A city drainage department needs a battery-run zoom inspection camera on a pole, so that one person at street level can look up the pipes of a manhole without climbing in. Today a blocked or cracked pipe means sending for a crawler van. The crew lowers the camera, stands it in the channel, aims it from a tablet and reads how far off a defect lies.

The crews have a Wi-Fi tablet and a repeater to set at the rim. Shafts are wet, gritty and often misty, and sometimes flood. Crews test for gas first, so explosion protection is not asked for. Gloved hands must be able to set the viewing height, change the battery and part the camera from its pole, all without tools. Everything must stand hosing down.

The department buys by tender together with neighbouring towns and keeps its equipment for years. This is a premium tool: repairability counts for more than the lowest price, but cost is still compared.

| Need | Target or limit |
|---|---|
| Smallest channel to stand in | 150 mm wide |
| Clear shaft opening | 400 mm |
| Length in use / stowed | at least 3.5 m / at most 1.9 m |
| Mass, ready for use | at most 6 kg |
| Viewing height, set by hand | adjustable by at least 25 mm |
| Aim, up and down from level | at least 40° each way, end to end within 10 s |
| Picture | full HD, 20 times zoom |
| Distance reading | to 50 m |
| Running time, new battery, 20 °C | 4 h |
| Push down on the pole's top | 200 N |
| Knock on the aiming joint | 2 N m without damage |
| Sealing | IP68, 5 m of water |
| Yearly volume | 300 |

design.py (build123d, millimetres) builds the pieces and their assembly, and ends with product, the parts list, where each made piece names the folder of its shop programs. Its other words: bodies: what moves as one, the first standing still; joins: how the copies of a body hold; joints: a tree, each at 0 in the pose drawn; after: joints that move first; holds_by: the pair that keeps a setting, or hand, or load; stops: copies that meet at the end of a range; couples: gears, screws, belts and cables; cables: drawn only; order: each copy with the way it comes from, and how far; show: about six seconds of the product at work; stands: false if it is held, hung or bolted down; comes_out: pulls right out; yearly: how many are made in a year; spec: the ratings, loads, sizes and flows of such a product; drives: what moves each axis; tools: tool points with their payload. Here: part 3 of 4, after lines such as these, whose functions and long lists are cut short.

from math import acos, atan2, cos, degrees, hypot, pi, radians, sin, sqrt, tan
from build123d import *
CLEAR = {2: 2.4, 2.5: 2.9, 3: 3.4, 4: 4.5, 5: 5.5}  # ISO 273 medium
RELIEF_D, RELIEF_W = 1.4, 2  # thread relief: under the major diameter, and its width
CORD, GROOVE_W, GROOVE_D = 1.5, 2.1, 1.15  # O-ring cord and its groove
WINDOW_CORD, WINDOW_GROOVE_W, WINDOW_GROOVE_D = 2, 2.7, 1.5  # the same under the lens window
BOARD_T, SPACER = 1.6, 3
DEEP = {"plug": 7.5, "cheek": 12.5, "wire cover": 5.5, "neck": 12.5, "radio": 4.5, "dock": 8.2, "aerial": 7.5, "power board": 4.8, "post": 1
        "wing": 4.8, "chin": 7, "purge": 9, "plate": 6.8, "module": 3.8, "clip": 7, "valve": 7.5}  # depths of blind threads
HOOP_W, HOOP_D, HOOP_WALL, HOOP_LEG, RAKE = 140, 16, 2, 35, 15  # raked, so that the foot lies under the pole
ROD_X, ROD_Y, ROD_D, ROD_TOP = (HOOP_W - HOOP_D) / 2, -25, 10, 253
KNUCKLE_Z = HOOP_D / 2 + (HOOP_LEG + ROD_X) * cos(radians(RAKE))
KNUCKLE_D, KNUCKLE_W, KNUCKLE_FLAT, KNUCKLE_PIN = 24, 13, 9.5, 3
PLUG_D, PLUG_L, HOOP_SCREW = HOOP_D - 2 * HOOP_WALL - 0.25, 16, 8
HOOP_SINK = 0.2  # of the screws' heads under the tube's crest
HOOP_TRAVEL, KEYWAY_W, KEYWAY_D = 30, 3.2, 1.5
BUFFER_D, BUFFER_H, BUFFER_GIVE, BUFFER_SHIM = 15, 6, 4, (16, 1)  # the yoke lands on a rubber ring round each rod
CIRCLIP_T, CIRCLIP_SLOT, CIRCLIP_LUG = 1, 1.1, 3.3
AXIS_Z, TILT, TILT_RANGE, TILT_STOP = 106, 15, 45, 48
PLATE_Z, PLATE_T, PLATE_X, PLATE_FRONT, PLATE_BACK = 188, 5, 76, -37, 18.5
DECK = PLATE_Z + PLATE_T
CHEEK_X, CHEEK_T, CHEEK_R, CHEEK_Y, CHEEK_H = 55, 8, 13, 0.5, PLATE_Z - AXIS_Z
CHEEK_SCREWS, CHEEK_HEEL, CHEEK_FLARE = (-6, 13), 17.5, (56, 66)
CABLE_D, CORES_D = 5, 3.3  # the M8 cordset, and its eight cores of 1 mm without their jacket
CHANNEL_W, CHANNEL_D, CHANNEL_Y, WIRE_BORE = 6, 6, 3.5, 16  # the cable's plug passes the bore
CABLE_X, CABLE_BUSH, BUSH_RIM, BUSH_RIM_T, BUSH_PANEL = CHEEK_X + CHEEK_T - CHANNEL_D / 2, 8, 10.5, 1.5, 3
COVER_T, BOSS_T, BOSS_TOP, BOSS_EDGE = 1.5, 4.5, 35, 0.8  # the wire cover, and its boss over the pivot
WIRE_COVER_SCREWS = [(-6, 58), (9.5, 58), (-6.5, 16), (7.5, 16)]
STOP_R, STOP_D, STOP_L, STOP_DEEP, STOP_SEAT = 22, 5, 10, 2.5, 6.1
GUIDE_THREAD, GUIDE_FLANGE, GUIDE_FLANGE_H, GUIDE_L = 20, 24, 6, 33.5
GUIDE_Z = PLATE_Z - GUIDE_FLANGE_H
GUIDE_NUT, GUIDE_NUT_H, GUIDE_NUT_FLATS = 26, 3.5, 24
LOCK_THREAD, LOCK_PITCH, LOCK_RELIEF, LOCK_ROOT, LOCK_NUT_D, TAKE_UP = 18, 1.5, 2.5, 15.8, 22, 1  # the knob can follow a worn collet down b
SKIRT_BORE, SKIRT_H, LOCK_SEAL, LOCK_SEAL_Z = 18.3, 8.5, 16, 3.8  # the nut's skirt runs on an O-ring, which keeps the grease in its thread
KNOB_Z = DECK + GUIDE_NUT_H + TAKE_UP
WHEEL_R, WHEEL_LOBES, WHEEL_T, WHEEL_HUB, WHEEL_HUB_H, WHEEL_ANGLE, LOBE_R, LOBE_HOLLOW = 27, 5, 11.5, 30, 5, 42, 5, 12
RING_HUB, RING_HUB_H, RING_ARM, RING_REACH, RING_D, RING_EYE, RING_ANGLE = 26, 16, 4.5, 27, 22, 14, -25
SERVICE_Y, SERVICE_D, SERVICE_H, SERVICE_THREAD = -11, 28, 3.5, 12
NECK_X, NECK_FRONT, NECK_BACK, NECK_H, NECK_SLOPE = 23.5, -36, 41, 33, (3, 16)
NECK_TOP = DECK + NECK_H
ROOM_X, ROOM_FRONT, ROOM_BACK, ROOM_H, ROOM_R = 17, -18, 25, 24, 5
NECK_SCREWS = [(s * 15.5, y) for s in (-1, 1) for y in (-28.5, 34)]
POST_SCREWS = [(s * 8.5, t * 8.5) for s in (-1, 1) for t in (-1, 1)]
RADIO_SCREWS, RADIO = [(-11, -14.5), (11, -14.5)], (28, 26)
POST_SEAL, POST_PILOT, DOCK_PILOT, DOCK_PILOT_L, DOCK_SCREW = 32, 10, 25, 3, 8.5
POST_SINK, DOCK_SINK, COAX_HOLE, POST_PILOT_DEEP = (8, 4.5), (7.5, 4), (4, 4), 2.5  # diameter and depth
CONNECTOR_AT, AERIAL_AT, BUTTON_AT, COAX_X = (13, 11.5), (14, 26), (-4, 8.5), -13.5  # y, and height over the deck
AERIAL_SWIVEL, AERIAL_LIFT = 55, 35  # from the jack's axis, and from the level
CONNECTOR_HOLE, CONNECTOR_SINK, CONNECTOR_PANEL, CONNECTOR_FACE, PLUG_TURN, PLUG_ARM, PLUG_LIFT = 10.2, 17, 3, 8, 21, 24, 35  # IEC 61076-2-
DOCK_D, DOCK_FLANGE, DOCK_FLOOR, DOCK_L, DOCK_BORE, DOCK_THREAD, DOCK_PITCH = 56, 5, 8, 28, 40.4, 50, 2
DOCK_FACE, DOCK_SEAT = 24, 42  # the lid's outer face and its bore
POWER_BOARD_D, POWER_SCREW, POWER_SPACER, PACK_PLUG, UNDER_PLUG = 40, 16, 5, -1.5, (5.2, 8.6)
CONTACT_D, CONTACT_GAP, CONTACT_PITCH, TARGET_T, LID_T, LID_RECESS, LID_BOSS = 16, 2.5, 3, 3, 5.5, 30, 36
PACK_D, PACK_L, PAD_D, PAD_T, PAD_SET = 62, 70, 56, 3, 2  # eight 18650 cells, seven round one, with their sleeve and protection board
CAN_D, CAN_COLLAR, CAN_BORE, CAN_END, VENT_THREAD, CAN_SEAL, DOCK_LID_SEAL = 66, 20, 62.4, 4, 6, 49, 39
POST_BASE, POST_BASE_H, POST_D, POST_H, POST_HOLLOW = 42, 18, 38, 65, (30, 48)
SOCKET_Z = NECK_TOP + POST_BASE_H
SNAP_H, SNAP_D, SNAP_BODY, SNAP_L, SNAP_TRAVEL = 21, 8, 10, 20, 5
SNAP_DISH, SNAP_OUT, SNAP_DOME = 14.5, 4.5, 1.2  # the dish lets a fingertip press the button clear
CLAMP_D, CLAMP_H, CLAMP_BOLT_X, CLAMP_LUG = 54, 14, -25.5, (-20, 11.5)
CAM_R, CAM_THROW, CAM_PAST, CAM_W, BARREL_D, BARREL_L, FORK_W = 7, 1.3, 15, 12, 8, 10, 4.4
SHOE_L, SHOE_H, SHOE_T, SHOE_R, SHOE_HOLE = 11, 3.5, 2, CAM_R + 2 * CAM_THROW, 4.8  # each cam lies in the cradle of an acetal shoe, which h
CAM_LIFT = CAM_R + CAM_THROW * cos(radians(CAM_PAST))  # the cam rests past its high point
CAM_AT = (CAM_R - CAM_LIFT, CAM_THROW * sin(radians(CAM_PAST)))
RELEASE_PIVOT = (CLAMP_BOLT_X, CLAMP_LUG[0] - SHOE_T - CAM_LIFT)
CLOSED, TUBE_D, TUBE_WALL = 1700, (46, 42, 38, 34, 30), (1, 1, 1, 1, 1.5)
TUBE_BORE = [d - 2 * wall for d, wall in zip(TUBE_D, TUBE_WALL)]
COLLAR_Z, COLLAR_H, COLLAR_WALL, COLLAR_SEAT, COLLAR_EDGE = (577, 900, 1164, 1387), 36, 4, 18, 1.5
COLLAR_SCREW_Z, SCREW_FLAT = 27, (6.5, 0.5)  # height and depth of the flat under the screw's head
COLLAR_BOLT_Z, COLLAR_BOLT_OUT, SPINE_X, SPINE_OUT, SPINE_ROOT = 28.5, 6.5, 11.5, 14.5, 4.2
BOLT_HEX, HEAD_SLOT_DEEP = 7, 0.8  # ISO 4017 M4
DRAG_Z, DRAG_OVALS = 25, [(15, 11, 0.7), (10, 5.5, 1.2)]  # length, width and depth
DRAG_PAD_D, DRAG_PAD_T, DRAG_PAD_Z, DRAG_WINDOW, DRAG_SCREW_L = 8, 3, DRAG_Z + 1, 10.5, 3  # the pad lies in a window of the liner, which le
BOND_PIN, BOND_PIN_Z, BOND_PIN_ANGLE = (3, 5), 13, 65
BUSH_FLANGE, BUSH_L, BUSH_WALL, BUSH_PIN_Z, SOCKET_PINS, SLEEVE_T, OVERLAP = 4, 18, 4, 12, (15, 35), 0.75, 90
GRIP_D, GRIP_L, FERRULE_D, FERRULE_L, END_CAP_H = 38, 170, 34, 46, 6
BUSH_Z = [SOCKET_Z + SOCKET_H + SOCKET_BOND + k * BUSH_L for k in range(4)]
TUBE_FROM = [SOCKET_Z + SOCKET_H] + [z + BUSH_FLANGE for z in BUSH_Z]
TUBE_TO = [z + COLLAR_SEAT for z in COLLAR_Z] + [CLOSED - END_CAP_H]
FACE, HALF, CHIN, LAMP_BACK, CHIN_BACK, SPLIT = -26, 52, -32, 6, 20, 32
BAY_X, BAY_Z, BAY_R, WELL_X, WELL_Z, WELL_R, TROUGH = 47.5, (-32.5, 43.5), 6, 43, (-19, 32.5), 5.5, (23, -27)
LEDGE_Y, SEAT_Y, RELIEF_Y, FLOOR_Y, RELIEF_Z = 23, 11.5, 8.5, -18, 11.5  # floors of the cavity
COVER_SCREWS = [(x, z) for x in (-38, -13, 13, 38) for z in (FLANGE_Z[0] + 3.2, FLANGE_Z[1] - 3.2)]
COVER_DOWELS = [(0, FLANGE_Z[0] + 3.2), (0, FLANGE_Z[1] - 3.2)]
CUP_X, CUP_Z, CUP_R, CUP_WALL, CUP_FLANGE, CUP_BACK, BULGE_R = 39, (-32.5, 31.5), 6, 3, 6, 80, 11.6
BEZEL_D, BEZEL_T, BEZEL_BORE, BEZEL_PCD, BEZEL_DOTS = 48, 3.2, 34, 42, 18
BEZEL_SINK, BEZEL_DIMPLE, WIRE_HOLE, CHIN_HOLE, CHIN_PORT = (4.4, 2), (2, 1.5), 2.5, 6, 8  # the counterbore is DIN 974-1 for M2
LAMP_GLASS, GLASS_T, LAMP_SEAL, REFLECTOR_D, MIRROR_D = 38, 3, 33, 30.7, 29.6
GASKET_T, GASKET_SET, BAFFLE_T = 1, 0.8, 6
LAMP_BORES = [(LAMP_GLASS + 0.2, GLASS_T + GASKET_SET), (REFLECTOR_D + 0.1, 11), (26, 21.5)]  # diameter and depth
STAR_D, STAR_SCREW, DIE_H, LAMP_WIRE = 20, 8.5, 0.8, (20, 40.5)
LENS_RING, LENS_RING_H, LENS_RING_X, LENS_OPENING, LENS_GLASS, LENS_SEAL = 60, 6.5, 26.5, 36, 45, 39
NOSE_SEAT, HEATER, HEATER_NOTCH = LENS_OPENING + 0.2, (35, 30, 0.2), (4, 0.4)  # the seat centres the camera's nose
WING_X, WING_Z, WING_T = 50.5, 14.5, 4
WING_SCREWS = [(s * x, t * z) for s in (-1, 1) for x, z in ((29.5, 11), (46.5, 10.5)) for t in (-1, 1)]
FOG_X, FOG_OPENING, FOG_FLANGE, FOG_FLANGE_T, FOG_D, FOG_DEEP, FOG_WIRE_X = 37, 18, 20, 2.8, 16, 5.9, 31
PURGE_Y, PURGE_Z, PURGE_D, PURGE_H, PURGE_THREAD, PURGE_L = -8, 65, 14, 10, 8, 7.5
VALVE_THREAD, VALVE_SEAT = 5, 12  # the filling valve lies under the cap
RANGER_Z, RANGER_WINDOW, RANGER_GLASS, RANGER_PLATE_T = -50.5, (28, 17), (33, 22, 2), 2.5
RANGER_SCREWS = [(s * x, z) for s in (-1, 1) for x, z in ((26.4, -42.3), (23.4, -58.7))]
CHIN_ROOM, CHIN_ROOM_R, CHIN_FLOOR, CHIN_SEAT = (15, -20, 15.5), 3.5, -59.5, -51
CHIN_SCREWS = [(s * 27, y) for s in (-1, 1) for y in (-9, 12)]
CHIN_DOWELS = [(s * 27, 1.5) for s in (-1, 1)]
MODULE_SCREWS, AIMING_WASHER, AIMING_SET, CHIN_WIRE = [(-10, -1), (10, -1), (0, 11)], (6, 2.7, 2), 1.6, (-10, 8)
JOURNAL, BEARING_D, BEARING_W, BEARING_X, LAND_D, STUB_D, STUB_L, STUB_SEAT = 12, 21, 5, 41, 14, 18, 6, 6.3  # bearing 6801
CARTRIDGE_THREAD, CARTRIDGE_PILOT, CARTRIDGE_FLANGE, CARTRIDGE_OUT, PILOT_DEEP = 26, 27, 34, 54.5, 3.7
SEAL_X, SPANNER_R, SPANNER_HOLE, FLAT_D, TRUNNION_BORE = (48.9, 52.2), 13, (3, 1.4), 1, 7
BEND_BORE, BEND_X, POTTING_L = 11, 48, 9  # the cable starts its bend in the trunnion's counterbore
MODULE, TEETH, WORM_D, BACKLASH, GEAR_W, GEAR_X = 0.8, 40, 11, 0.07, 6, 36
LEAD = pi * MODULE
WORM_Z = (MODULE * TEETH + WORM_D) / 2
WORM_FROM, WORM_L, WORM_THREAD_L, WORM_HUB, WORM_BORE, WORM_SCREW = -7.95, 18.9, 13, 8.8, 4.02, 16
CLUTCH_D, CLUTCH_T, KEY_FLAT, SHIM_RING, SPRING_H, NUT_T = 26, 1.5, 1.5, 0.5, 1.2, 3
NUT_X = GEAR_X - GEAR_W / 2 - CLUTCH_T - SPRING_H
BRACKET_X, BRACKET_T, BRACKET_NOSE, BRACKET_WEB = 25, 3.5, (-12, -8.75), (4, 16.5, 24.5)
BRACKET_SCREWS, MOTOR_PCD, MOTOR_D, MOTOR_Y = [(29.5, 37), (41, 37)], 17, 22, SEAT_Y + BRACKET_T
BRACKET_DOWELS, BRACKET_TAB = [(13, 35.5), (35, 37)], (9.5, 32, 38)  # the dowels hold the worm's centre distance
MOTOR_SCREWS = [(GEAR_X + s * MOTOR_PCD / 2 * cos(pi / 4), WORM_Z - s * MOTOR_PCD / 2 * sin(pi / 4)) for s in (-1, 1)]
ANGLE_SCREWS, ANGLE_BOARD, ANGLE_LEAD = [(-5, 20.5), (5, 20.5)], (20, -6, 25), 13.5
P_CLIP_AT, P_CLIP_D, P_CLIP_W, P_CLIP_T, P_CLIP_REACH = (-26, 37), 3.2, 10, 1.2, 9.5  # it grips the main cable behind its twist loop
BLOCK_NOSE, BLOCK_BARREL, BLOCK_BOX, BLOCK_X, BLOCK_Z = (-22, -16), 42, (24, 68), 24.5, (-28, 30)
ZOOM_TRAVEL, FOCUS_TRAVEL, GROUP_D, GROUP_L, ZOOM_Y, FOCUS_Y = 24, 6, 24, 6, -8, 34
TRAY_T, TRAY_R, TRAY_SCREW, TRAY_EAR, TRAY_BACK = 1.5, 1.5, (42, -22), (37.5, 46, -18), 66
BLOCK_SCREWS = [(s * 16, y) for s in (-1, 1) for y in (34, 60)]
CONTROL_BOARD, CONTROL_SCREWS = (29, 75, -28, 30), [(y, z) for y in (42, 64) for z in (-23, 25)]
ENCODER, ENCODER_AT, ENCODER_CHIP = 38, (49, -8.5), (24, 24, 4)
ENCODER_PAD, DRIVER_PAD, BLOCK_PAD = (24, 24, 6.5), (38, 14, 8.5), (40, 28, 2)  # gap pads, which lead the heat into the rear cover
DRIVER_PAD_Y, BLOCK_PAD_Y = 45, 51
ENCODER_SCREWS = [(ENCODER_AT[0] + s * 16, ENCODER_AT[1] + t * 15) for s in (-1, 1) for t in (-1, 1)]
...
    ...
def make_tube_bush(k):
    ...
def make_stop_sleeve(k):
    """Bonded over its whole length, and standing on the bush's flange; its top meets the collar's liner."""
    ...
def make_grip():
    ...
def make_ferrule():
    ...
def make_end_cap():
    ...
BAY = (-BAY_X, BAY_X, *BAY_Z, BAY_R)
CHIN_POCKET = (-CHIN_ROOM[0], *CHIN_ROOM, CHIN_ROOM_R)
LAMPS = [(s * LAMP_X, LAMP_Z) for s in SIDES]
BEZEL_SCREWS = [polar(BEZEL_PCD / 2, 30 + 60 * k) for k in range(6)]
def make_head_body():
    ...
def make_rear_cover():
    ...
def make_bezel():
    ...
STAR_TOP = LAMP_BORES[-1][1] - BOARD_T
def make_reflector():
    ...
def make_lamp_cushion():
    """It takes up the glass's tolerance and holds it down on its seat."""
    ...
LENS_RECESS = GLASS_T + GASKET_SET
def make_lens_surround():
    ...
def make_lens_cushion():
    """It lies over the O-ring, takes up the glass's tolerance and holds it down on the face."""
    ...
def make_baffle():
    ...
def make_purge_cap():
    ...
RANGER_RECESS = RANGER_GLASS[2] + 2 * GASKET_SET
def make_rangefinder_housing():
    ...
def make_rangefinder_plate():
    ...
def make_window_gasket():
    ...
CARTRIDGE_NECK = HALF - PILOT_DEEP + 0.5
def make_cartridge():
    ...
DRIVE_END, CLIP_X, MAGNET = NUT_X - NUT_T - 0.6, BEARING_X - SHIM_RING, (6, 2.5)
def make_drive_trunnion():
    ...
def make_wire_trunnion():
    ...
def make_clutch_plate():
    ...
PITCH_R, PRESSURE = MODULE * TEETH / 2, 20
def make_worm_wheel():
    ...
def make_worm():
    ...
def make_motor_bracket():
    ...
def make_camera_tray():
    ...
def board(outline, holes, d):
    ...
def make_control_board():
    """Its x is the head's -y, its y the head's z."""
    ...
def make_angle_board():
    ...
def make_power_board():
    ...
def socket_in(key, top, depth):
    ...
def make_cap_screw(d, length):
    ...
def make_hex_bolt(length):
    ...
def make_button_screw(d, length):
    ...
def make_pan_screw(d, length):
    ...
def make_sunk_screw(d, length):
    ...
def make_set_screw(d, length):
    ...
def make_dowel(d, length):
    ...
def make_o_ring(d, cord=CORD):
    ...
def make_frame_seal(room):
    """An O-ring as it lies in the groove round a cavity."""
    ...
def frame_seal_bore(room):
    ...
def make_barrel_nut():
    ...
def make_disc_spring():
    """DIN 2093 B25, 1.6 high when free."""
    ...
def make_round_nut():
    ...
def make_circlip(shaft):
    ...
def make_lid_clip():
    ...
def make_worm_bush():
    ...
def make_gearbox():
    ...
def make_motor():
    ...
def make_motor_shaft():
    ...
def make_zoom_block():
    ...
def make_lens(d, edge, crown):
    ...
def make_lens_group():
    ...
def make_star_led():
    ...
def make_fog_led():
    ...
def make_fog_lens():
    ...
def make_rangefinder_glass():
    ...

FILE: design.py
def make_rangefinder():
    base, front = CHIN_FLOOR + AIMING_SET, CHIN_ROOM[1] + 1.5
    with BuildPart() as module:
        extrude(Pos(0, 0, base) * frame(-14, 14, front, CHIN_ROOM[2] - 0.5, 1.5, -0.3), 1.5)
        extrude(Pos(0, 0, base) * frame(-14, 14, front, -5, 1), 16)
        with Locations((-7, 6, base + 1.5)):
            Box(7, 4, 4, align=OVER)  # socket
        with Locations(Pos(-6, front, RANGER_Z) * FRONT):
            bore(12, 3)
        with Locations(Pos(6.5, front, RANGER_Z - 1.5) * FRONT):
            Box(5.5, 5.5, 1, align=UNDER, mode=Mode.SUBTRACT)
        with Locations(*[(x, y, base + 1.5) for x, y in MODULE_SCREWS]):
            bore(CLEAR[2.5], 1.5)
    return module.part


def make_laser_filter():
    with BuildPart() as pane:
        Box(5.5, 5.5, 1, align=UNDER)
    return pane.part


def make_module(width, height, holes, d, chip, at):
    """A bought circuit module: its board, holes and shielding can."""
    with BuildPart() as module:
        add(board(frame(-width / 2, width / 2, -height / 2, height / 2, 1.5), holes, d))
        with Locations((*at, BOARD_T)):
            Box(*chip, align=OVER)
    return module.part


def make_pack():
    return turned([(0, 0), (PACK_D, 0, 1), (PACK_D, PACK_L, 1), (0, PACK_L)])


def hexagon(flats, hole, height):
    with BuildPart() as nut:
        with BuildSketch():
            RegularPolygon(flats / 2, 6, major_radius=False)
            if hole:
                Circle(hole / 2, mode=Mode.SUBTRACT)
        extrude(amount=height)
    return nut.part


def make_spring_contacts():
    """As pressed by the battery."""
    with BuildPart() as block:
        Cylinder(CONTACT_D / 2, DOCK_FACE - DOCK_LID_Z, align=UNDER)
        with Locations(*[(k * CONTACT_PITCH, 0) for k in range(3)]):
            add(turned([(0, 0), (2, 0), (2, 1), (1.5, 1), (1.5, CONTACT_GAP, 0.4), (0, CONTACT_GAP)]))
    return block.part


def make_ring_contacts():
    with BuildPart() as target:
        Cylinder(CONTACT_D / 2, TARGET_T, align=OVER)
        for k in (1, 3):
            add(ring(k * CONTACT_PITCH + 0.6, k * CONTACT_PITCH - 0.6, 0.2), mode=Mode.SUBTRACT)
    return target.part


def make_vent():
    with BuildPart() as vent:
        revolve(half_section([(3, -CAN_END), (VENT_THREAD, -CAN_END, 0.4), (VENT_THREAD, 0), (9, 0), (9, 3.5, 0.5), (0, 3.5), (0, 2.5), (3, 2.5)]), Axis.Z)
        add(hexagon(10, 8, 2.5))
    return vent.part


def make_connector():
    """Origin on the panel's inner face."""
    return turned([(0, -7), (8, -7), (8, -2), (13, -2), (13, 0), (10, 0), (10, CONNECTOR_FACE, 0.4), (8, CONNECTOR_FACE), (8, 2), (0, 2)])


def make_cable_plug():
    """Origin as the connector's; the cable leaves along +y."""
    with BuildPart() as plug:
        revolve(half_section([(0, 2.5), (8, 2.5, 0.4), (8, CONNECTOR_FACE), (10, CONNECTOR_FACE, 0.4), (10, 15, 0.4), (8, 15), (8, 15.5), (10, 15.5), (10, PLUG_TURN + 5, 2), (0, PLUG_TURN + 5)]), Axis.Z)
        with Locations(Pos(0, 0, PLUG_TURN) * BACK):
            add(turned([(0, 0), (9, 0), (9, PLUG_ARM - 9), (CABLE_D + 2, PLUG_ARM), (0, PLUG_ARM)]))
    return plug.part


def make_fill_valve():
    with BuildPart() as valve:
        revolve(half_section([(2, -6), (VALVE_THREAD, -6, 0.5), (VALVE_THREAD, 0), (6.5, 0), (6.5, 3, 0.3), (0, 3), (0, -4), (2, -4)]), Axis.Z)
        socket_in(3, 3, 2)
    return valve.part


def make_p_clip():
    """Origin under its screw; the cable runs along x."""
    outer = P_CLIP_D / 2 + P_CLIP_T
    with BuildPart() as clip:
        with BuildSketch(Plane.YZ):
            add(frame(-P_CLIP_W / 2, P_CLIP_REACH, 0, 2 * P_CLIP_T))
            with Locations((P_CLIP_REACH, outer)):
                Circle(outer)
                Circle(P_CLIP_D / 2, mode=Mode.SUBTRACT)
        extrude(amount=P_CLIP_W / 2, both=True)
        fillet(clip.edges().filter_by(Axis.Z).group_by(Axis.Y)[0], 4)
        Cylinder(2.2, 4 * P_CLIP_T, mode=Mode.SUBTRACT)
    return clip.part


def make_gap_pad(size):
    with BuildPart() as pad:
        Box(*size, align=OVER)
    return pad.part


def make_cable_bush():
    """Origin on the deck."""
    low, bore_d = -BUSH_PANEL - BUSH_RIM_T, CABLE_D + 0.4
    with BuildPart() as bush:
        revolve(half_section([(bore_d, low, 0.5), (BUSH_RIM, low, 0.8), (BUSH_RIM, -BUSH_PANEL), (CABLE_BUSH, -BUSH_PANEL), (CABLE_BUSH, 0), (BUSH_RIM, 0), (BUSH_RIM, BUSH_RIM_T, 0.8), (bore_d, BUSH_RIM_T, 0.5)]), Axis.Z)
        Box(CABLE_BUSH, 0.2, 3 * PLATE_T, align=(Align.MIN, Align.CENTER, Align.CENTER), mode=Mode.SUBTRACT)  # slit, to go round the cable
    return bush.part


def make_aerial_socket():
    """SMA jack."""
    with BuildPart() as jack:
        revolve(half_section([(1.3, -6), (6, -6, 0.4), (6, 0), (6.35, 0), (6.35, 9), (1.3, 9)]), Axis.Z)
        add(hexagon(8, 6, 4.5))
    return jack.part

def make_aerial():
    """Its swivel is set so that the whip stands clear of neck and battery."""
    with BuildPart() as aerial:
        revolve(half_section([(6.35, 0), (8, 0), (8, 13, 2), (0, 13), (0, 4.5), (6.35, 4.5)]), Axis.Z)
        with Locations(Pos(0, 0, 9) * Rot(-AERIAL_SWIVEL, 0, 0)):
            add(turned([(0, 0), (6, 0), (6, 42, 1.5), (0, 42)]))
    return aerial.part


BUTTON_TRAVEL = 1.5


def make_switch():
    with BuildPart() as switch:
        revolve(half_section([(0, -18), (10, -18), (10, -12), (12, -12), (12, 0), (14, 0), (14, 1.5, 0.8), (9.2, 1.5), (9.2, -1 - BUTTON_TRAVEL), (0, -1 - BUTTON_TRAVEL)]), Axis.Z)
        with Locations((-2.5, 0, -18), (2.5, 0, -18)):
            Box(0.5, 2.2, 5, align=UNDER)
    return switch.part


def make_switch_button():
    return turned([(0, -1), (9, -1), (9, 1.8, 0.25), (0, 1.8)])


def make_snap_body():
    outer = SNAP_BODY - 0.05
    return turned([(0, -SNAP_L - 0.5), (outer, -SNAP_L - 0.5, 0.4), (outer, -0.8), (SNAP_D + 0.1, -0.8), (SNAP_D + 0.1, -2), (SNAP_D + 0.9, -2), (SNAP_D + 0.9, -7 - SNAP_TRAVEL), (0, -7 - SNAP_TRAVEL)])


def make_snap_nose():
    with BuildPart() as nose:
        revolve(half_section([(0, -7), (SNAP_D + 0.8, -7), (SNAP_D + 0.8, -2), (SNAP_D, -2), (SNAP_D, SNAP_OUT - SNAP_DOME), (0, SNAP_OUT - SNAP_DOME)]), Axis.Z)
        with Locations((0, 0, SNAP_OUT - SNAP_DOME)):
            add(make_lens(SNAP_D, SNAP_DOME, SNAP_DOME))  # its dome is so flat that the socket's edge pushes it the last of the way
    return nose.part


def make_desiccant():
    with BuildPart() as pad:
        with BuildSketch():
            RectangleRounded(30, 7, 1)
        extrude(amount=5)
    return pad.part


# ================================================================ places
HEAD = Pos(0, 0, AXIS_Z) * Rot(TILT, 0, 0)
AXLE = Pos(0, 0, AXIS_Z)
FOOT = Pos(0, ROD_Y, KNUCKLE_Z) * Rot(RAKE, 0, 0)
NECK = Pos(0, 0, DECK)
BATTERY = Pos(0, NECK_BACK, DECK + NECK_H / 2) * BACK
WORM = HEAD * Pos(GEAR_X, WORM_FROM, WORM_Z) * BACK * Rot(0, 0, -90)
OUTWARD = (LEFT, RIGHT)
AS_YZ, AS_ZY = Plane.YZ.location, Plane((0, 0, 0), (0, -1, 0), (-1, 0, 0)).location  # upright, facing right and left
CONTROL = HEAD * Pos(-BLOCK_X - SPACER, 0, 0) * AS_ZY
RODS = [Pos(s * ROD_X, ROD_Y, 0) for s in SIDES]
KNOBS = [rod * Pos(0, 0, KNOB_Z) * Rot(0, 0, WHEEL_ANGLE) for rod in RODS]
COLLARS = [Pos(0, 0, z) for z in COLLAR_Z]
LEVERS = [Pos(SPINE_X + SHOE_T + CAM_LIFT, collar_r(k) + COLLAR_BOLT_OUT, COLLAR_Z[k] + COLLAR_BOLT_Z) for k in range(4)]
BOND_PINS = [Pos(0, 0, SOCKET_Z) * place for place in SOCKET_PIN_AT] + [Pos(0, 0, z) * place for k in range(4) for z, places in ((BUSH_Z[k], bush_pins(TUBE_D[k + 1])), (COLLAR_Z[k], collar_pins(2 * collar_r(k))))
                                                                       for place in places]
SLEEVES = [Pos(0, 0, z + BUSH_FLANGE) * Rot(0, 0, 95) for z in BUSH_Z]
CONNECTOR = NECK * Pos(-ROOM_X, *CONNECTOR_AT) * LEFT
CLAMP_BOLT_Z = SOCKET_Z + CLAMP_H / 2
SEAL_MID = GROOVE_D / 2
GEAR_PHASE = TILT + degrees((LEAD / 2 - WORM_FROM) / PITCH_R)


def on_face(x, z, depth=0):
    return HEAD * Pos(x, FACE + depth, z) * FRONT


if __name__ == "__main__":
    m2x6, m2x5, m2x8, m25x8, m3x10, m3x12 = make_cap_screw(2, 6), make_pan_screw(2, 5), make_pan_screw(2, 8), make_cap_screw(2.5, 8), make_cap_screw(3, 10), make_cap_screw(3, 12)
    inner_ring, outer_ring, shim_ring = ring(14.9, JOURNAL, BEARING_W), ring(BEARING_D, 15.4, BEARING_W), ring(15, JOURNAL + 0.05, SHIM_RING)
    bezel, cartridge, lever, barrel, shoe = make_bezel(), make_cartridge(), make_collar_lever(), make_barrel_nut(), make_cam_shoe()
    spacer_m2 = ring(4, 2.2, SPACER)
    assembly = Compound(children=[
        FOOT * make_hoop(),  # Hoop-1
        *[FOOT * Pos(s * ROD_X, 0, 0) * make_knuckle() for s in SIDES],  # Knuckle
        *[FOOT * Pos(s * ROD_X, HOOP_D / 2 - HOOP_SINK, -KNUCKLE_FLAT - HOOP_SCREW) * BACK * make_sunk_screw(3, 8) for s in SIDES],  # Hoop screw
        *[rod * Pos(0, 0, KNUCKLE_Z) * make_rod() for rod in RODS],  # Rod
        *[rod * Pos(-6, 0, KNUCKLE_Z) * RIGHT * make_dowel(KNUCKLE_PIN, 12) for rod in RODS],  # Rod pin
        *[rod * Pos(0, 0, KNUCKLE_Z + ROD_CLIP) * Rot(0, 0, 180) * make_circlip(ROD_D) for rod in RODS],  # Rod clip
        *[rod * Pos(0, 0, BUFFER_Z - BUFFER_SHIM[1]) * ring(BUFFER_SHIM[0], ROD_D + 0.05, BUFFER_SHIM[1]) for rod in RODS],  # Buffer shim
        *[rod * Pos(0, 0, BUFFER_Z) * make_buffer() for rod in RODS],  # Buffer
        Pos(0, 0, PLATE_Z) * make_top_plate(),  # Top plate-1
        *[rod * Pos(0, 0, GUIDE_Z) * make_rod_guide() for rod in RODS],  # Rod guide
        *[rod * Pos(0, 0, GUIDE_Z) * make_guide_liner() for rod in RODS],  # Guide liner
        *[rod * Pos(0, 0, GUIDE_Z) * place * make_set_screw(3, 6) for place in GUIDE_HOLES[1:] for rod in RODS],  # Liner screw
        *[rod * Pos(ROD_D / 2 - KEYWAY_D + 10.2, 0, GUIDE_Z + GUIDE_FLANGE_H / 2) * RIGHT * make_set_screw(3, 10) for rod in RODS],  # Rod stop screw
        *[Pos(x, y, PLATE_Z) * DOWN * make_cap_screw(3, 4) for x, y in KEEPER_AT],  # Keeper screw
        *[rod * Pos(0, 0, DECK) * make_guide_nut() for rod in RODS],  # Guide nut
        *[rod * Pos(0, 0, KNOB_Z + LOCK_SEAL_Z) * make_o_ring(LOCK_SEAL) for rod in RODS],  # Lock seal
        *[knob * make_collet_nut() for knob in KNOBS],  # Collet nut
        *[knob * make_lock_wheel() for knob in KNOBS],  # Lock wheel
        *[knob * place * make_set_screw(3, 5) for knob in KNOBS for place in wheel_screws(WHEEL_HUB + 1)],  # Wheel screw
        *[rod * Pos(0, 0, COLLET_Z) * make_collet() for rod in RODS],  # Collet
        *[rod * Pos(0, 0, RING_Z) * Rot(0, 0, RING_ANGLE) * make_ring_lever() for rod in RODS],  # Ring lever
        Pos(0, SERVICE_Y, PLATE_Z - SERVICE_H) * make_service_plug(),  # Service plug-1
        Pos(0, SERVICE_Y, PLATE_Z + SEAL_MID) * make_o_ring(SERVICE_THREAD),  # Service seal-1
        AXLE * make_drive_cheek(),  # Drive cheek-1
        AXLE * make_wire_cheek(),  # Wire cheek-1
        AXLE * Pos(-CHEEK_X - CHEEK_T, 0, 0) * make_wire_cover(),  # Wire cover-1
        *[AXLE * Pos(-CHEEK_X - CHEEK_T - COVER_T, y, z) * LEFT * make_button_screw(2.5, 6) for y, z in WIRE_COVER_SCREWS],  # Wire cover screw
        *[Pos(s * (CHEEK_X + CHEEK_T / 2), y, DECK) * make_sunk_screw(4, 16) for s in SIDES for y in CHEEK_SCREWS],  # Cheek screw
        *[AXLE * Pos(s * (CHEEK_X + CHEEK_T / 2), STUB_D / 2 - FLAT_D + 6, 0) * BACK * make_set_screw(4, 6) for s in SIDES],  # Trunnion screw
        AXLE * Pos(HALF - STOP_DEEP + 0.6, 0, STOP_R) * RIGHT * make_dowel(STOP_D, STOP_L),  # Stop pin-1
        NECK * make_neck(),  # Neck-1
        NECK * Pos(0, 0, SEAL_MID) * make_frame_seal(NECK_ROOM),  # Neck seal-1
        *[Pos(x, y, PLATE_Z) * DOWN * make_sunk_screw(5, 16) for x, y in NECK_SCREWS],  # Neck screw
        NECK * Pos(0, RADIO_SCREWS[0][1] + RADIO[1] / 2 - 2.5, ROOM_H - SPACER) * DOWN * make_module(*RADIO, [(x, RADIO[1] / 2 - 2.5) for x, y in RADIO_SCREWS], 2.7, (22, 16, 2.8), (0, -3)),  # Radio-1
        *[NECK * Pos(x, y, ROOM_H) * DOWN * ring(5, 2.7, SPACER) for x, y in RADIO_SCREWS],  # Radio spacer
        *[NECK * Pos(x, y, ROOM_H - SPACER - BOARD_T) * DOWN * make_pan_screw(2.5, 8) for x, y in RADIO_SCREWS],  # Radio screw
        NECK * Pos(-NECK_X, *AERIAL_AT) * LEFT * make_aerial_socket(),  # Aerial socket-1
        NECK * Pos(-NECK_X - 4.5, *AERIAL_AT) * LEFT * Rot(0, 0, -AERIAL_LIFT) * make_aerial(),  # Aerial-1
        CONNECTOR * make_connector(),  # Head connector-1
        CONNECTOR * Pos(0, 0, CONNECTOR_PANEL) * hexagon(12, 10, 2.5),  # Connector nut-1
        CONNECTOR * Rot(0, 0, -PLUG_LIFT) * make_cable_plug(),  # Cable plug-1
        NECK * Pos(-CABLE_X, CHANNEL_Y, 0) * make_cable_bush(),  # Cable bush-1
        NECK * Pos(NECK_X, *BUTTON_AT) * RIGHT * make_switch(),  # Power switch-1
        NECK * Pos(NECK_X, *BUTTON_AT) * RIGHT * make_switch_button(),  # Power button-1
        BATTERY * make_dock(),  # Dock-1
        BATTERY * Pos(0, 0, -SEAL_MID) * make_o_ring(DOCK_PILOT),  # Dock seal-1
        *[BATTERY * Pos(0, s * DOCK_SCREW, DOCK_FLOOR - DOCK_SINK[1]) * make_cap_screw(4, 14) for s in SIDES],  # Dock screw
        BATTERY * Pos(0, 0, DOCK_FLOOR + POWER_SPACER) * make_power_board(),  # Power board-1
        *[BATTERY * Pos(x, y, DOCK_FLOOR) * ring(5, 2.7, POWER_SPACER) for x, y in POWER_SCREWS],  # Power board spacer
        *[BATTERY * Pos(x, y, POWER_TOP) * make_pan_screw(2.5, 10) for x, y in POWER_SCREWS],  # Power board screw
        BATTERY * make_dock_lid(),  # Dock lid-1
        BATTERY * Pos(0, 0, DOCK_LID_GROOVE + GROOVE_W / 2) * make_o_ring(DOCK_LID_SEAL),  # Dock lid seal-1
        BATTERY * Pos(0, 0, DOCK_FACE) * make_spring_contacts(),  # Spring contacts-1
        BATTERY * Pos(0, 0, DOCK_FACE) * make_lid_clip(),  # Dock lid clip-1
        BATTERY * Pos(0, 0, PACK_Z) * make_pack(),  # Battery-1
        BATTERY * make_battery_lid(),  # Battery lid-1
        BATTERY * Pos(0, 0, LID_Z) * make_ring_contacts(),  # Ring contacts-1
        BATTERY * Pos(0, 0, CAN_L) * make_vent(),  # Battery vent-1
        BATTERY * Pos(0, 0, CAN_L - CAN_END - PAD_T) * make_battery_pad(),  # Battery pad-1
        BATTERY * make_battery_cap(),  # Battery cap-1
        BATTERY * make_battery_can(),  # Battery can-1
        BATTERY * Pos(0, 0, DOCK_GROOVE + GROOVE_W / 2) * make_o_ring(CAN_SEAL),  # Can seal-1
        Pos(0, 0, NECK_TOP) * make_post(),  # Post-1
        Pos(0, 0, NECK_TOP - SEAL_MID) * make_o_ring(POST_SEAL),  # Post seal-1
        *[NECK * Pos(x, y, ROOM_H + POST_SINK[1]) * DOWN * make_cap_screw(4, 14) for x, y in POST_SCREWS],  # Post screw
        Pos(0, -POST_D / 2, SOCKET_Z + SNAP_H) * FRONT * make_snap_body(),  # Snap pin-1
        Pos(0, -POST_D / 2, SOCKET_Z + SNAP_H) * FRONT * make_snap_nose(),  # Snap button-1
        Pos(0, 0, SOCKET_Z) * make_socket(),  # Socket-1
        Pos(0, 0, SOCKET_Z) * make_clamp_ring(),  # Clamp ring-1
        *[Pos(0, 0, SOCKET_Z) * place * make_set_screw(3, 6) for place in ring_screws(CLAMP_D)],  # Ring screw
        *[Pos(x, y, CLAMP_BOLT_Z - d / 2 - 5) * DOWN * make_set_screw(3, 5) for (x, y), d in zip(RING_LOCKS, (4, 3, 3))],  # Ring lock screw
        Pos(0, 0, SOCKET_Z) * make_release_lever(),  # Release lever-1
        Pos(*RELEASE_PIVOT, CLAMP_BOLT_Z + BARREL_L / 2) * Rot(0, 0, 90) * barrel,  # Release barrel-1
        Pos(CLAMP_BOLT_X, CLAMP_LUG[1], CLAMP_BOLT_Z) * BACK * make_cap_screw(4, 45),  # Release bolt-1
        Pos(0, 0, TUBE_FROM[0]) * make_tube(0),  # Tube 46-1
        Pos(0, 0, TUBE_FROM[1]) * make_tube(1),  # Tube 42-1
        Pos(0, 0, TUBE_FROM[2]) * make_tube(2),  # Tube 38-1
        Pos(0, 0, TUBE_FROM[3]) * make_tube(3),  # Tube 34-1
        Pos(0, 0, TUBE_FROM[4]) * make_tube(4),  # Tube 30-1
        COLLARS[0] * make_collar(0),  # Collar 46-1
        COLLARS[1] * make_collar(1),  # Collar 42-1
        COLLARS[2] * make_collar(2),  # Collar 38-1
        COLLARS[3] * make_collar(3),  # Collar 34-1
        COLLARS[0] * make_collar_liner(0),  # Collar liner 42-1
        COLLARS[1] * make_collar_liner(1),  # Collar liner 38-1
        COLLARS[2] * make_collar_liner(2),  # Collar liner 34-1
        COLLARS[3] * make_collar_liner(3),  # Collar liner 30-1
        *[COLLARS[k] * place * make_button_screw(3, 5) for k in range(4) for place in collar_screws(2 * (collar_r(k) - SCREW_FLAT[1]))],  # Collar screw
        Pos(0, 0, BUSH_Z[0]) * make_tube_bush(0),  # Bush 42-1
        Pos(0, 0, BUSH_Z[1]) * make_tube_bush(1),  # Bush 38-1
        Pos(0, 0, BUSH_Z[2]) * make_tube_bush(2),  # Bush 34-1
        Pos(0, 0, BUSH_Z[3]) * make_tube_bush(3),  # Bush 30-1
        SLEEVES[0] * make_stop_sleeve(0),  # Stop sleeve 42-1
        SLEEVES[1] * make_stop_sleeve(1),  # Stop sleeve 38-1
        SLEEVES[2] * make_stop_sleeve(2),  # Stop sleeve 34-1
        SLEEVES[3] * make_stop_sleeve(3),  # Stop sleeve 30-1
        *[place * DOWN * make_dowel(*BOND_PIN) for place in BOND_PINS],  # Bond pin
        *[place * FRONT * lever for place in LEVERS],  # Collar lever
        *[place * BACK * Pos(0, 0, BARREL_L / 2) * barrel for place in LEVERS],  # Collar barrel
        *[place * FRONT * Pos(-CAM_LIFT - SHOE_T, CAM_AT[1]) * Rot(0, 0, -90) * shoe for place in LEVERS],  # Cam shoe
        Pos(CLAMP_BOLT_X - CAM_AT[1], CLAMP_LUG[0], CLAMP_BOLT_Z) * Rot(0, 0, 180) * shoe,  # Cam shoe-5
        *[place * Pos(HEAD_SLOT_DEEP - CAM_LIFT - SHOE_T - 2 * SPINE_X, 0, 0) * LEFT * make_hex_bolt(35) for place in LEVERS],  # Collar bolt
        *[COLLARS[k] * Pos(0, DRAG_PAD_T / 2 - (collar_bores(k)[0] + TUBE_D[k + 1]) / 4, DRAG_PAD_Z) * FRONT * make_drag_pad() for k in range(4)],  # Drag pad
        *[COLLARS[k] * Pos(0, -TUBE_D[k] / 2 - DRAG_SCREW_L, DRAG_Z) * FRONT * make_set_screw(4, DRAG_SCREW_L) for k in range(4)],  # Drag screw
        Pos(0, 0, TUBE_TO[4] - GRIP_L - FERRULE_L) * make_ferrule(),  # Ferrule-1
        Pos(0, 0, TUBE_TO[4] - GRIP_L) * make_grip(),  # Grip-1
        Pos(0, 0, TUBE_TO[4]) * make_end_cap(),  # End cap-1
        HEAD * make_head_body(),  # Head body-1
        HEAD * make_rear_cover(),  # Rear cover-1
        HEAD * across(SPLIT - SEAL_MID).location * make_frame_seal(BAY),  # Cover seal-1
        *[HEAD * Pos(x, SPLIT + CUP_FLANGE, z) * BACK * m3x12 for x, z in COVER_SCREWS],  # Cover screw
        *[HEAD * Pos(x, SPLIT - 5, z) * BACK * make_dowel(3, 10) for x, z in COVER_DOWELS],  # Cover dowel
        HEAD * Pos(0, SPLIT, 38) * FRONT * make_desiccant(),  # Desiccant-1
        HEAD * Pos(CUP_X, *ENCODER_AT) * LEFT * make_gap_pad(ENCODER_PAD),  # Encoder pad-1
        HEAD * Pos(-CUP_X, DRIVER_PAD_Y, 0) * RIGHT * make_gap_pad(DRIVER_PAD),  # Driver pad-1
        HEAD * Pos(0, BLOCK_PAD_Y, CUP_Z[1]) * DOWN * make_gap_pad(BLOCK_PAD),  # Block pad-1
        HEAD * Pos(0, PURGE_Y, PURGE_Z - VALVE_SEAT) * make_fill_valve(),  # Fill valve-1
        HEAD * Pos(0, PURGE_Y, PURGE_Z) * make_purge_cap(),  # Purge cap-1
        HEAD * Pos(0, PURGE_Y, PURGE_Z - SEAL_MID) * make_o_ring(PURGE_THREAD),  # Purge seal-1
        *[on_face(x, z, LAMP_BORES[-1][1]) * make_star_led() for x, z in LAMPS],  # White LED
        *[on_face(x + s * STAR_SCREW, z, STAR_TOP) * m2x5 for x, z in LAMPS for s in SIDES],  # LED screw
        *[on_face(x, z) * make_reflector() for x, z in LAMPS],  # Reflector
        *[on_face(x, z, LAMP_BORES[0][1] + SEAL_MID) * make_o_ring(LAMP_SEAL) for x, z in LAMPS],  # Lamp seal
        *[on_face(x, z, LAMP_BORES[0][1]) * ring(LAMP_GLASS, 0, GLASS_T) for x, z in LAMPS],  # Lamp window
        *[on_face(x, z, GASKET_T) * make_lamp_cushion() for x, z in LAMPS],  # Lamp cushion
        *[on_face(x, z) * bezel for x, z in LAMPS],  # Bezel
        *[on_face(x + u, z + v, BEZEL_SINK[1] - BEZEL_T) * m2x6 for x, z in LAMPS for u, v in BEZEL_SCREWS],  # Bezel screw
        *[on_face(s * FOG_X, 0, FOG_DEEP) * make_fog_led() for s in SIDES],  # Yellow LED
        *[on_face(s * FOG_X, 0, SEAL_MID) * make_o_ring(FOG_D) for s in SIDES],  # Fog seal
        *[on_face(s * FOG_X, 0) * make_fog_lens() for s in SIDES],  # Fog lens
        on_face(0, 0, WINDOW_GROOVE_D / 2) * make_o_ring(LENS_SEAL, WINDOW_CORD),  # Lens seal-1
        on_face(0, 0) * ring(LENS_GLASS, 0, GLASS_T),  # Lens window-1
        on_face(0, 0, HEATER[2]) * ring(*HEATER),  # Window heater-1
        on_face(0, 0, GASKET_T - LENS_RECESS) * make_lens_cushion(),  # Lens cushion-1
        on_face(0, 0) * make_lens_surround(),  # Lens surround-1
        *[on_face(x, z, -WING_T) * m25x8 for x, z in WING_SCREWS],  # Surround screw
        HEAD * make_rangefinder_housing(),  # Rangefinder housing-1
        HEAD * Pos(0, 0, CHIN - SEAL_MID) * make_frame_seal(CHIN_POCKET),  # Housing seal-1
        *[HEAD * Pos(x, y, CHIN_SEAT) * DOWN * make_cap_screw(3, 25) for x, y in CHIN_SCREWS],  # Housing screw
        *[HEAD * Pos(x, y, CHIN - 5) * make_dowel(3, 10) for x, y in CHIN_DOWELS],  # Housing dowel
        *[HEAD * Pos(x, y, CHIN_FLOOR) * ring(*AIMING_WASHER) for x, y in MODULE_SCREWS],  # Aiming washer
        HEAD * make_rangefinder(),  # Rangefinder-1
        HEAD * Pos(-6, CHIN_ROOM[1] + 3, RANGER_Z) * FRONT * make_lens(12, 1.5, 1.2),  # Rangefinder lens-1
        HEAD * Pos(6.5, CHIN_ROOM[1] + 1.5, RANGER_Z - 1.5) * FRONT * make_laser_filter(),  # Laser filter-1
        *[HEAD * Pos(x, y, CHIN_FLOOR + AIMING_SET + 1.5) * make_pan_screw(2.5, 6) for x, y in MODULE_SCREWS],  # Rangefinder screw
        *[on_face(0, RANGER_Z, depth) * make_window_gasket() for depth in (RANGER_RECESS, GASKET_T)],  # Window gasket
        on_face(0, RANGER_Z, RANGER_RECESS - GASKET_SET) * make_rangefinder_glass(),  # Rangefinder window-1
        on_face(0, 0) * make_rangefinder_plate(),  # Rangefinder plate-1
        *[on_face(x, z, -RANGER_PLATE_T) * make_button_screw(4, 8) for x, z in RANGER_SCREWS],  # Plate screw
        *[HEAD * way * cartridge for way in OUTWARD],  # Cartridge
        *[HEAD * way * Pos(0, 0, HALF - SEAL_MID) * make_o_ring(CARTRIDGE_PILOT) for way in OUTWARD],  # Cartridge seal
        *[HEAD * way * Pos(0, 0, x) * make_o_ring(LAND_D) for way in OUTWARD for x in SEAL_X],  # Rotary seal
        *[HEAD * way * Pos(0, 0, BEARING_X) * outer_ring for way in OUTWARD],  # Bearing outer ring
        *[AXLE * way * Pos(0, 0, BEARING_X) * inner_ring for way in OUTWARD],  # Bearing inner ring
        *[AXLE * way * Pos(0, 0, CLIP_X) * shim_ring for way in OUTWARD],  # Bearing shim
        AXLE * LEFT * make_wire_trunnion(),  # Wire trunnion-1
        AXLE * LEFT * Pos(0, 0, CLIP_X - CIRCLIP_T) * make_circlip(JOURNAL),  # Circlip-1
        AXLE * LEFT * Pos(0, 0, BEND_X - 0.5 - POTTING_L) * ring(TRUNNION_BORE - 0.04, CABLE_D, POTTING_L),  # Potting-1
        HEAD * Pos(P_CLIP_AT[0], SEAT_Y, P_CLIP_AT[1]) * BACK * make_p_clip(),  # Cable clip-1
        HEAD * Pos(P_CLIP_AT[0], SEAT_Y + 2 * P_CLIP_T, P_CLIP_AT[1]) * BACK * make_pan_screw(4, 8),  # Clip screw-1
        AXLE * RIGHT * make_drive_trunnion(),  # Drive trunnion-1
        *[AXLE * RIGHT * Pos(0, 0, x) * make_clutch_plate() for x in (GEAR_X + GEAR_W / 2, GEAR_X - GEAR_W / 2 - CLUTCH_T)],  # Clutch plate
        AXLE * Pos(GEAR_X, 0, 0) * RIGHT * Rot(0, 0, GEAR_PHASE) * make_worm_wheel(),  # Worm wheel-1
        AXLE * Pos(NUT_X + SPRING_H, 0, 0) * LEFT * make_disc_spring(),  # Clutch spring-1
        AXLE * Pos(NUT_X, 0, 0) * LEFT * make_round_nut(),  # Clutch nut-1
        AXLE * Pos(DRIVE_END + 0.5, 0, 0) * RIGHT * ring(MAGNET[0], 0, MAGNET[1]),  # Angle magnet-1
        HEAD * make_motor_bracket(),  # Motor bracket-1
        *[HEAD * Pos(x, MOTOR_Y, z) * BACK * m3x10 for x, z in BRACKET_SCREWS],  # Bracket screw

        *[HEAD * Pos(x, SEAT_Y - 5, z) * BACK * make_dowel(3, 10) for x, z in BRACKET_DOWELS],  # Bracket dowel
        HEAD * Pos(GEAR_X, MOTOR_Y, WORM_Z) * FRONT * make_gearbox(),  # Gearbox-1
        HEAD * Pos(GEAR_X, MOTOR_Y, WORM_Z) * FRONT * make_motor(),  # Tilt motor-1
        HEAD * Pos(GEAR_X, MOTOR_Y, WORM_Z) * FRONT * Rot(0, 0, 90) * make_motor_shaft(),  # Motor shaft-1
        *[HEAD * Pos(x, SEAT_Y, z) * FRONT * make_cap_screw(2.5, 6) for x, z in MOTOR_SCREWS],  # Motor screw
        WORM * make_worm(),  # Worm-1
        WORM * Pos(4.5, 0, WORM_SCREW) * RIGHT * make_set_screw(3, 3),  # Worm screw-1
        WORM * Pos(0, 0, -4.5) * make_dowel(4, 12),  # Worm journal-1
        HEAD * Pos(GEAR_X, BRACKET_NOSE[1], WORM_Z) * BACK * make_worm_bush(),  # Worm bush-1
        HEAD * Pos(GEAR_X, SEAT_Y, WORM_Z) * FRONT * ring(8, 4.05, SHIM_RING),  # Worm washer-1
        HEAD * Pos(BRACKET_X - BOARD_T, 0, 0) * AS_YZ * make_angle_board(),  # Angle board-1
        *[HEAD * Pos(BRACKET_X - BOARD_T, y, z) * LEFT * m2x5 for y, z in ANGLE_SCREWS],  # Angle board screw
        HEAD * make_zoom_block(),  # Zoom block-1
        HEAD * Pos(0, BLOCK_NOSE[0] + 3.5, 0) * FRONT * make_lens(20.9, 3, 2),  # Front lens-1
        HEAD * Pos(0, ZOOM_Y, 0) * BACK * make_lens_group(),  # Zoom group-1
        HEAD * Pos(0, FOCUS_Y, 0) * BACK * make_lens_group(),  # Focus group-1
        on_face(0, 0, 5) * make_baffle(),  # Baffle-1
        HEAD * make_camera_tray(),  # Camera tray-1
        *[HEAD * Pos(x, y, BLOCK_Z[0] - TRAY_T) * DOWN * m2x5 for x, y in BLOCK_SCREWS],  # Block screw
        *[HEAD * Pos(s * TRAY_SCREW[0], LEDGE_Y + TRAY_T, TRAY_SCREW[1]) * BACK * make_cap_screw(3, 8) for s in SIDES],  # Tray screw
        CONTROL * make_control_board(),  # Control board-1
        *[HEAD * Pos(-BLOCK_X, y, z) * LEFT * spacer_m2 for y, z in CONTROL_SCREWS],  # Control board spacer
        *[HEAD * Pos(-BLOCK_X - SPACER - BOARD_T, y, z) * LEFT * m2x8 for y, z in CONTROL_SCREWS],  # Control board screw
        HEAD * Pos(BLOCK_X + SPACER, *ENCODER_AT) * AS_YZ * make_module(ENCODER, ENCODER, [(y - ENCODER_AT[0], z - ENCODER_AT[1]) for y, z in ENCODER_SCREWS], 2.2, ENCODER_CHIP, (0, 0)),  # Video encoder-1
        *[HEAD * Pos(BLOCK_X, y, z) * RIGHT * spacer_m2 for y, z in ENCODER_SCREWS],  # Encoder spacer
        *[HEAD * Pos(BLOCK_X + SPACER + BOARD_T, y, z) * RIGHT * m2x8 for y, z in ENCODER_SCREWS],  # Encoder screw
    ])


# ================================================================ product
def vector(v):
    return [round(c, 3) for c in v]


def in_head(*point):
    return vector((HEAD * Pos(*point)).position)


def head_way(*way):
    return vector((Rot(TILT, 0, 0) * Pos(*way)).position)


def copies(name, count, first=1):
    return [f"{name}-{k}" for k in range(first, first + count)]


def made(name, material, finish, **more):
    return {name: {"folder": name.lower().replace(" ", "_"), "material": material, "finish": finish, **more}}


def bought(name, what, material, finish, grams, **more):
    return {name: {"bought": what, "material": material, "finish": finish, "grams": grams, **more}}


def standard(name, what):
    return {name: {"bought": what, "material": "stainless steel 316", "finish": "stainless steel"}}


def o_ring(name, d, cord=CORD):
    return {name: {"bought": f"ORING {d}x{cord}", "material": "rubber NBR", "finish": "black rubber"}}


def frame_seal(name, room):
    d = frame_seal_bore(room)
    return bought(name, f"O-ring {d} x {CORD}, NBR 70", "rubber NBR", "black rubber", round(d * 0.007, 1))


def thread(male, d, pitch, start, end):
    return {"male": male, "d": d, "pitch": pitch, "from": vector(start), "to": vector(end)}


def axial(male, d, pitch, start, end):
    return [thread(male, d, pitch, (0, 0, start), (0, 0, end))]


def tapped_at(places, d, pitch, depth):
    return [thread(False, d, pitch, place.position, (place * Pos(0, 0, -depth)).position) for place in places]


def put(names, way=None, travel=40, **more):
    return {"put": [names] if isinstance(names, str) else names, **({"from": way, "travel": travel} if way else {}), **more}


def group(name, *steps):
    return {"group": name, "steps": list(steps)}


def cable(d, finish, *corners):
    """A cable through corners (body, point), bent at a little over three diameters."""
    points, through = [Vector(*p) for body, p in corners], []
    ways = [(b - a).normalized() for a, b in zip(points, points[1:])]
    for k, (body, _) in enumerate(corners):
        before, after = ways[max(k - 1, 0)], ways[min(k, len(ways) - 1)]
        lead = 3.1 * d * tan(radians(before.get_angle(after)) / 2)
        through += [[body, vector(points[k] - before * lead), vector(before)]] + [[body, vector(points[k] + after * lead), vector(after)]] * (lead > 0.01)
    return {"d": d, "finish": finish, "through": through}


def on_yoke(*points):
    return [("yoke", p) for p in points]


def in_dock(*points, body="yoke"):
    return [(body, vector((BATTERY * Pos(*p)).position)) for p in points]


def on_head(*points):
    return [("head", in_head(*p)) for p in points]


ALU, SHEET, STEEL, POM = "aluminium 6061-T6", "aluminium 5052-H32", "stainless steel 316", "acetal (POM)"
BRIGHT, BLACK, BARE = "aluminium", "#1b1b1d anodised", "stainless steel"
UP, BELOW, PORT, STARBOARD, AHEAD, ASTERN = [0, 0, 1], [0, 0, -1], [-1, 0, 0], [1, 0, 0], [0, -1, 0], [0, 1, 0]
NOSE, TAIL, CROWN, KEEL = head_way(0, -1, 0), head_way(0, 1, 0), head_way(0, 0, 1), head_way(0, 0, -1)
CAMERA = "zoom camera block, 20x, 1920 x 1080, with zoom and focus stepper motors, 12 V 3 W"
LASER = "laser rangefinder module, 0.05 to 80 m, class 2, 3.3 V 0.4 W"
GEAR_MOTOR = "planetary gear motor 22 mm, 12 V, 90 rpm, 0.25 N m"
SWITCH = "latching push-button switch M12, IP68, 24 V 5 A"
SNAP = "spring snap pin 10 x 20, nose 8, stainless"
INNER = TUBE_D[1:]
CONTACTS = "round spring-pin connector, 3 poles, 5 A, gold, sealed, 16 mm"
M8 = "M8 panel socket, 8 poles, 1.5 A each, IP68, rear mounting, with leads"
RING_OPEN, RING_OFF, CAN_OFF, CAM_OPEN, LEVER_END, RELEASE_END = 120, 2880, 2520, 150, 205, 178

PIECES = [
    made("Hoop", "stainless steel 304", "#85888e paint"), made("Knuckle", ALU, BRIGHT), made("Rod", STEEL, BARE), made("Top plate", ALU, BRIGHT, threads=[thread(False, SERVICE_THREAD, 1, (0, SERVICE_Y, GROOVE_D), (0, SERVICE_Y, PLATE_T))]),
    made("Rod guide", STEEL, "blackened steel", threads=axial(True, GUIDE_THREAD, 1, *GUIDE_SHANK) + axial(True, LOCK_THREAD, LOCK_PITCH, GUIDE_RELIEF[1], GUIDE_L)),
    made("Guide nut", ALU, BLACK, threads=axial(False, GUIDE_THREAD, 1, 0, GUIDE_NUT_H)), made("Collet nut", "phosphor bronze", "bronze", threads=axial(False, LOCK_THREAD, LOCK_PITCH, SKIRT_H, NUT_RELIEF[0])),
    made("Lock wheel", ALU, BLACK), made("Ring lever", ALU, BLACK), made("Collet", "phenolic laminate", "brown plastic"),
    made("Guide liner", "PTFE", "black plastic"), made("Buffer", "rubber NBR", "black rubber"),
    made("Service plug", ALU, BLACK, threads=axial(True, SERVICE_THREAD, 1, SERVICE_H + RELIEF_W, SERVICE_H + PLATE_T + 1)), made("Drive cheek", ALU, BLACK), made("Wire cheek", ALU, BLACK), made("Wire cover", ALU, BLACK),
    made("Neck", ALU, BRIGHT, threads=tapped_at([Pos(-NECK_X, *AERIAL_AT) * LEFT], 6, 0.75, DEEP["aerial"]) + tapped_at([Pos(NECK_X, *BUTTON_AT) * RIGHT], 12, 0.75, NECK_X - ROOM_X)),
    made("Dock", ALU, BLACK, threads=axial(True, DOCK_THREAD, DOCK_PITCH, DOCK_NECK + DOCK_RELIEF, DOCK_L)), made("Dock lid", "PVC", "black plastic"), made("Battery lid", "PVC", "black plastic"), made("Battery pad", "foam", "black foam"),
    made("Battery can", ALU, BLACK, threads=axial(False, DOCK_THREAD, DOCK_PITCH, CAN_THREAD, LID_RIM)), made("Battery cap", ALU, BLACK, threads=axial(False, VENT_THREAD, 0.75, CAN_L - CAN_END, CAN_L)),
    made("Post", ALU, BRIGHT), made("Socket", ALU, BRIGHT), made("Clamp ring", ALU, BRIGHT), made("Release lever", ALU, BRIGHT),
    *[made(f"Collar {d}", ALU, BLACK) for d in TUBE_D[:4]], *[made(f"Collar liner {d}", POM, "black plastic") for d in INNER], made("Collar lever", ALU, BLACK), made("Cam shoe", POM, "black plastic"),
    made("Drag pad", "rubber NBR", "black rubber"),
    *[made(f"Bush {d}", "PVC", "black plastic") for d in INNER], *[made(f"Stop sleeve {d}", "PET", "white plastic") for d in INNER],
    made("Ferrule", ALU, BLACK), made("Grip", "foam", "#262626 foam"), made("End cap", "PA6", "#262626 plastic"),
    made("Head body", ALU, BRIGHT, threads=tapped_at([way * Pos(0, 0, HALF - PILOT_DEEP) for way in OUTWARD], CARTRIDGE_THREAD, 1, HALF - PILOT_DEEP - WELL_X) + tapped_at([Pos(0, PURGE_Y, PURGE_Z)], PURGE_THREAD, 1, DEEP["purge"])),
    made("Rear cover", ALU, BLACK), made("Purge cap", STEEL, BARE, threads=axial(True, PURGE_THREAD, 1, -PURGE_L, -RELIEF_W)), made("Reflector", ALU, "polished aluminium"), made("Bezel", ALU, BRIGHT),
    made("Lamp cushion", "silicone", "white rubber"), made("Lens cushion", "silicone", "white rubber"), made("Lens surround", ALU, BLACK), made("Baffle", "foam", "black foam"),
    made("Rangefinder housing", ALU, BRIGHT), made("Window gasket", "rubber NBR", "black rubber"), made("Rangefinder plate", SHEET, BRIGHT),
    made("Cartridge", ALU, BRIGHT, threads=axial(True, CARTRIDGE_THREAD, 1, BEARING_X, CARTRIDGE_NECK - RELIEF_W)), made("Wire trunnion", STEEL, BARE),
    made("Drive trunnion", STEEL, BARE, threads=axial(True, JOURNAL, 1, DRIVE_END, NUT_X + 1)), made("Clutch plate", "stainless steel 304", BARE), made("Worm wheel", "phosphor bronze", "bronze"),
    made("Worm", "stainless steel 303", BARE), made("Motor bracket", ALU, BRIGHT), made("Camera tray", SHEET, BRIGHT),
    made("Control board", "FR4", "green plastic"), made("Power board", "FR4", "green plastic"), made("Angle board", "FR4", "green plastic"),
    # A ply of glass on both faces and resin on the cut ends keep the carbon off the aluminium
    *[bought(f"Tube {d}", f"carbon fibre tube {d} x {inner:g}, {TUBE_TO[k] - TUBE_FROM[k]} long, glass faced, outside ground to 0.05, bore to 0.1", "carbon fibre", "#111112 paint",
             round(pi / 4 * (d * d - inner * inner) * (TUBE_TO[k] - TUBE_FROM[k]) * 0.00155)) for k, (d, inner) in enumerate(zip(TUBE_D, TUBE_BORE))],
    bought("Bond pin", "glass-epoxy pin 3 x 5", "glass fibre", "grey plastic", 0.07),
    standard("Hoop screw", "ISO10642 M3x8"), standard("Rod pin", "ISO2338 3x12"), standard("Rod stop screw", "ISO4026 M3x10"), standard("Wire cover screw", "ISO7380 M2.5x6"), standard("Cheek screw", "ISO10642 M4x16"),
    standard("Trunnion screw", "ISO4026 M4x6"), standard("Stop pin", "ISO2338 5x10"), standard("Neck screw", "ISO10642 M5x16"), standard("Radio screw", "ISO7045 M2.5x8"), standard("Dock screw", "ISO4762 M4x14"),
    standard("Power board screw", "ISO7045 M2.5x10"), standard("Post screw", "ISO4762 M4x14"), standard("Ring screw", "ISO4026 M3x6"), standard("Release bolt", "ISO4762 M4x45"), standard("Collar screw", "ISO7380 M3x5"),
    standard("Collar bolt", "ISO4017 M4x35"), standard("Cover screw", "ISO4762 M3x12"), standard("Cover dowel", "ISO2338 3x10"), standard("LED screw", "ISO7045 M2x5"),
    standard("Bezel screw", "ISO4762 M2x6"), standard("Surround screw", "ISO4762 M2.5x8"), standard("Housing screw", "ISO4762 M3x25"), standard("Rangefinder screw", "ISO7045 M2.5x6"), standard("Plate screw", "ISO7380 M4x8"),
    standard("Bracket screw", "ISO4762 M3x10"), standard("Motor screw", "ISO4762 M2.5x6"), standard("Worm screw", "ISO4026 M3x3"), standard("Worm journal", "ISO2338 4x12"), standard("Angle board screw", "ISO7045 M2x5"),
    standard("Block screw", "ISO7045 M2x5"), standard("Tray screw", "ISO4762 M3x8"), standard("Control board screw", "ISO7045 M2x8"), standard("Encoder screw", "ISO7045 M2x8"),
    standard("Liner screw", "ISO4026 M3x6"), standard("Wheel screw", "ISO4026 M3x5"), standard("Ring lock screw", "ISO4026 M3x5"), standard("Housing dowel", "ISO2338 3x10"), standard("Bracket dowel", "ISO2338 3x10"),
    standard("Clip screw", "ISO7045 M4x8"), standard("Keeper screw", "ISO4762 M3x4"),
    {"Bearing outer ring": {"bought": "BEARING 6801"}, "Bearing inner ring": {"bought": "BEARING 6801"}},
    {"Angle magnet": {"bought": "MAGNET 6x2.5"}},  # the kind that is magnetised across its diameter
    o_ring("Service seal", SERVICE_THREAD), o_ring("Dock seal", DOCK_PILOT), o_ring("Can seal", CAN_SEAL), o_ring("Dock lid seal", DOCK_LID_SEAL), o_ring("Post seal", POST_SEAL), o_ring("Purge seal", PURGE_THREAD), o_ring("Lamp seal", LAMP_SEAL), o_ring("Fog seal", FOG_D),
    o_ring("Lock seal", LOCK_SEAL), o_ring("Lens seal", LENS_SEAL, WINDOW_CORD), o_ring("Cartridge seal", CARTRIDGE_PILOT), o_ring("Rotary seal", LAND_D), frame_seal("Neck seal", NECK_ROOM), frame_seal("Cover seal", BAY), frame_seal("Housing seal", CHIN_POCKET),
    *[bought(name, f"round spacer M2.5 x {length}, bore 2.7, outside 5, nylon", "PA6", "white plastic", round(0.016 * length, 2)) for name, length in (("Radio spacer", SPACER), ("Power board spacer", POWER_SPACER))],
    *[bought(name, "round spacer M2 x 3, bore 2.2, outside 4, nylon", "PA6", "white plastic", 0.03) for name in ("Control board spacer", "Encoder spacer")],
    *[bought(name, "cross dowel barrel nut M4, 8 x 10, slotted, stainless", STEEL, BARE, 3.3, threads=[thread(False, 4, 0.7, (-4, 0, -5), (4, 0, -5))]) for name in ("Release barrel", "Collar barrel")],
    bought("Drag screw", f"nylon set screw M4x{DRAG_SCREW_L}, flat point", "PA6", "black plastic", 0.04, threads=axial(True, 4, 0.7, -DRAG_SCREW_L, 0)),
    bought("Bearing shim", "shim ring 12 x 15 x 0.5, steel", "steel", "steel", 0.25),
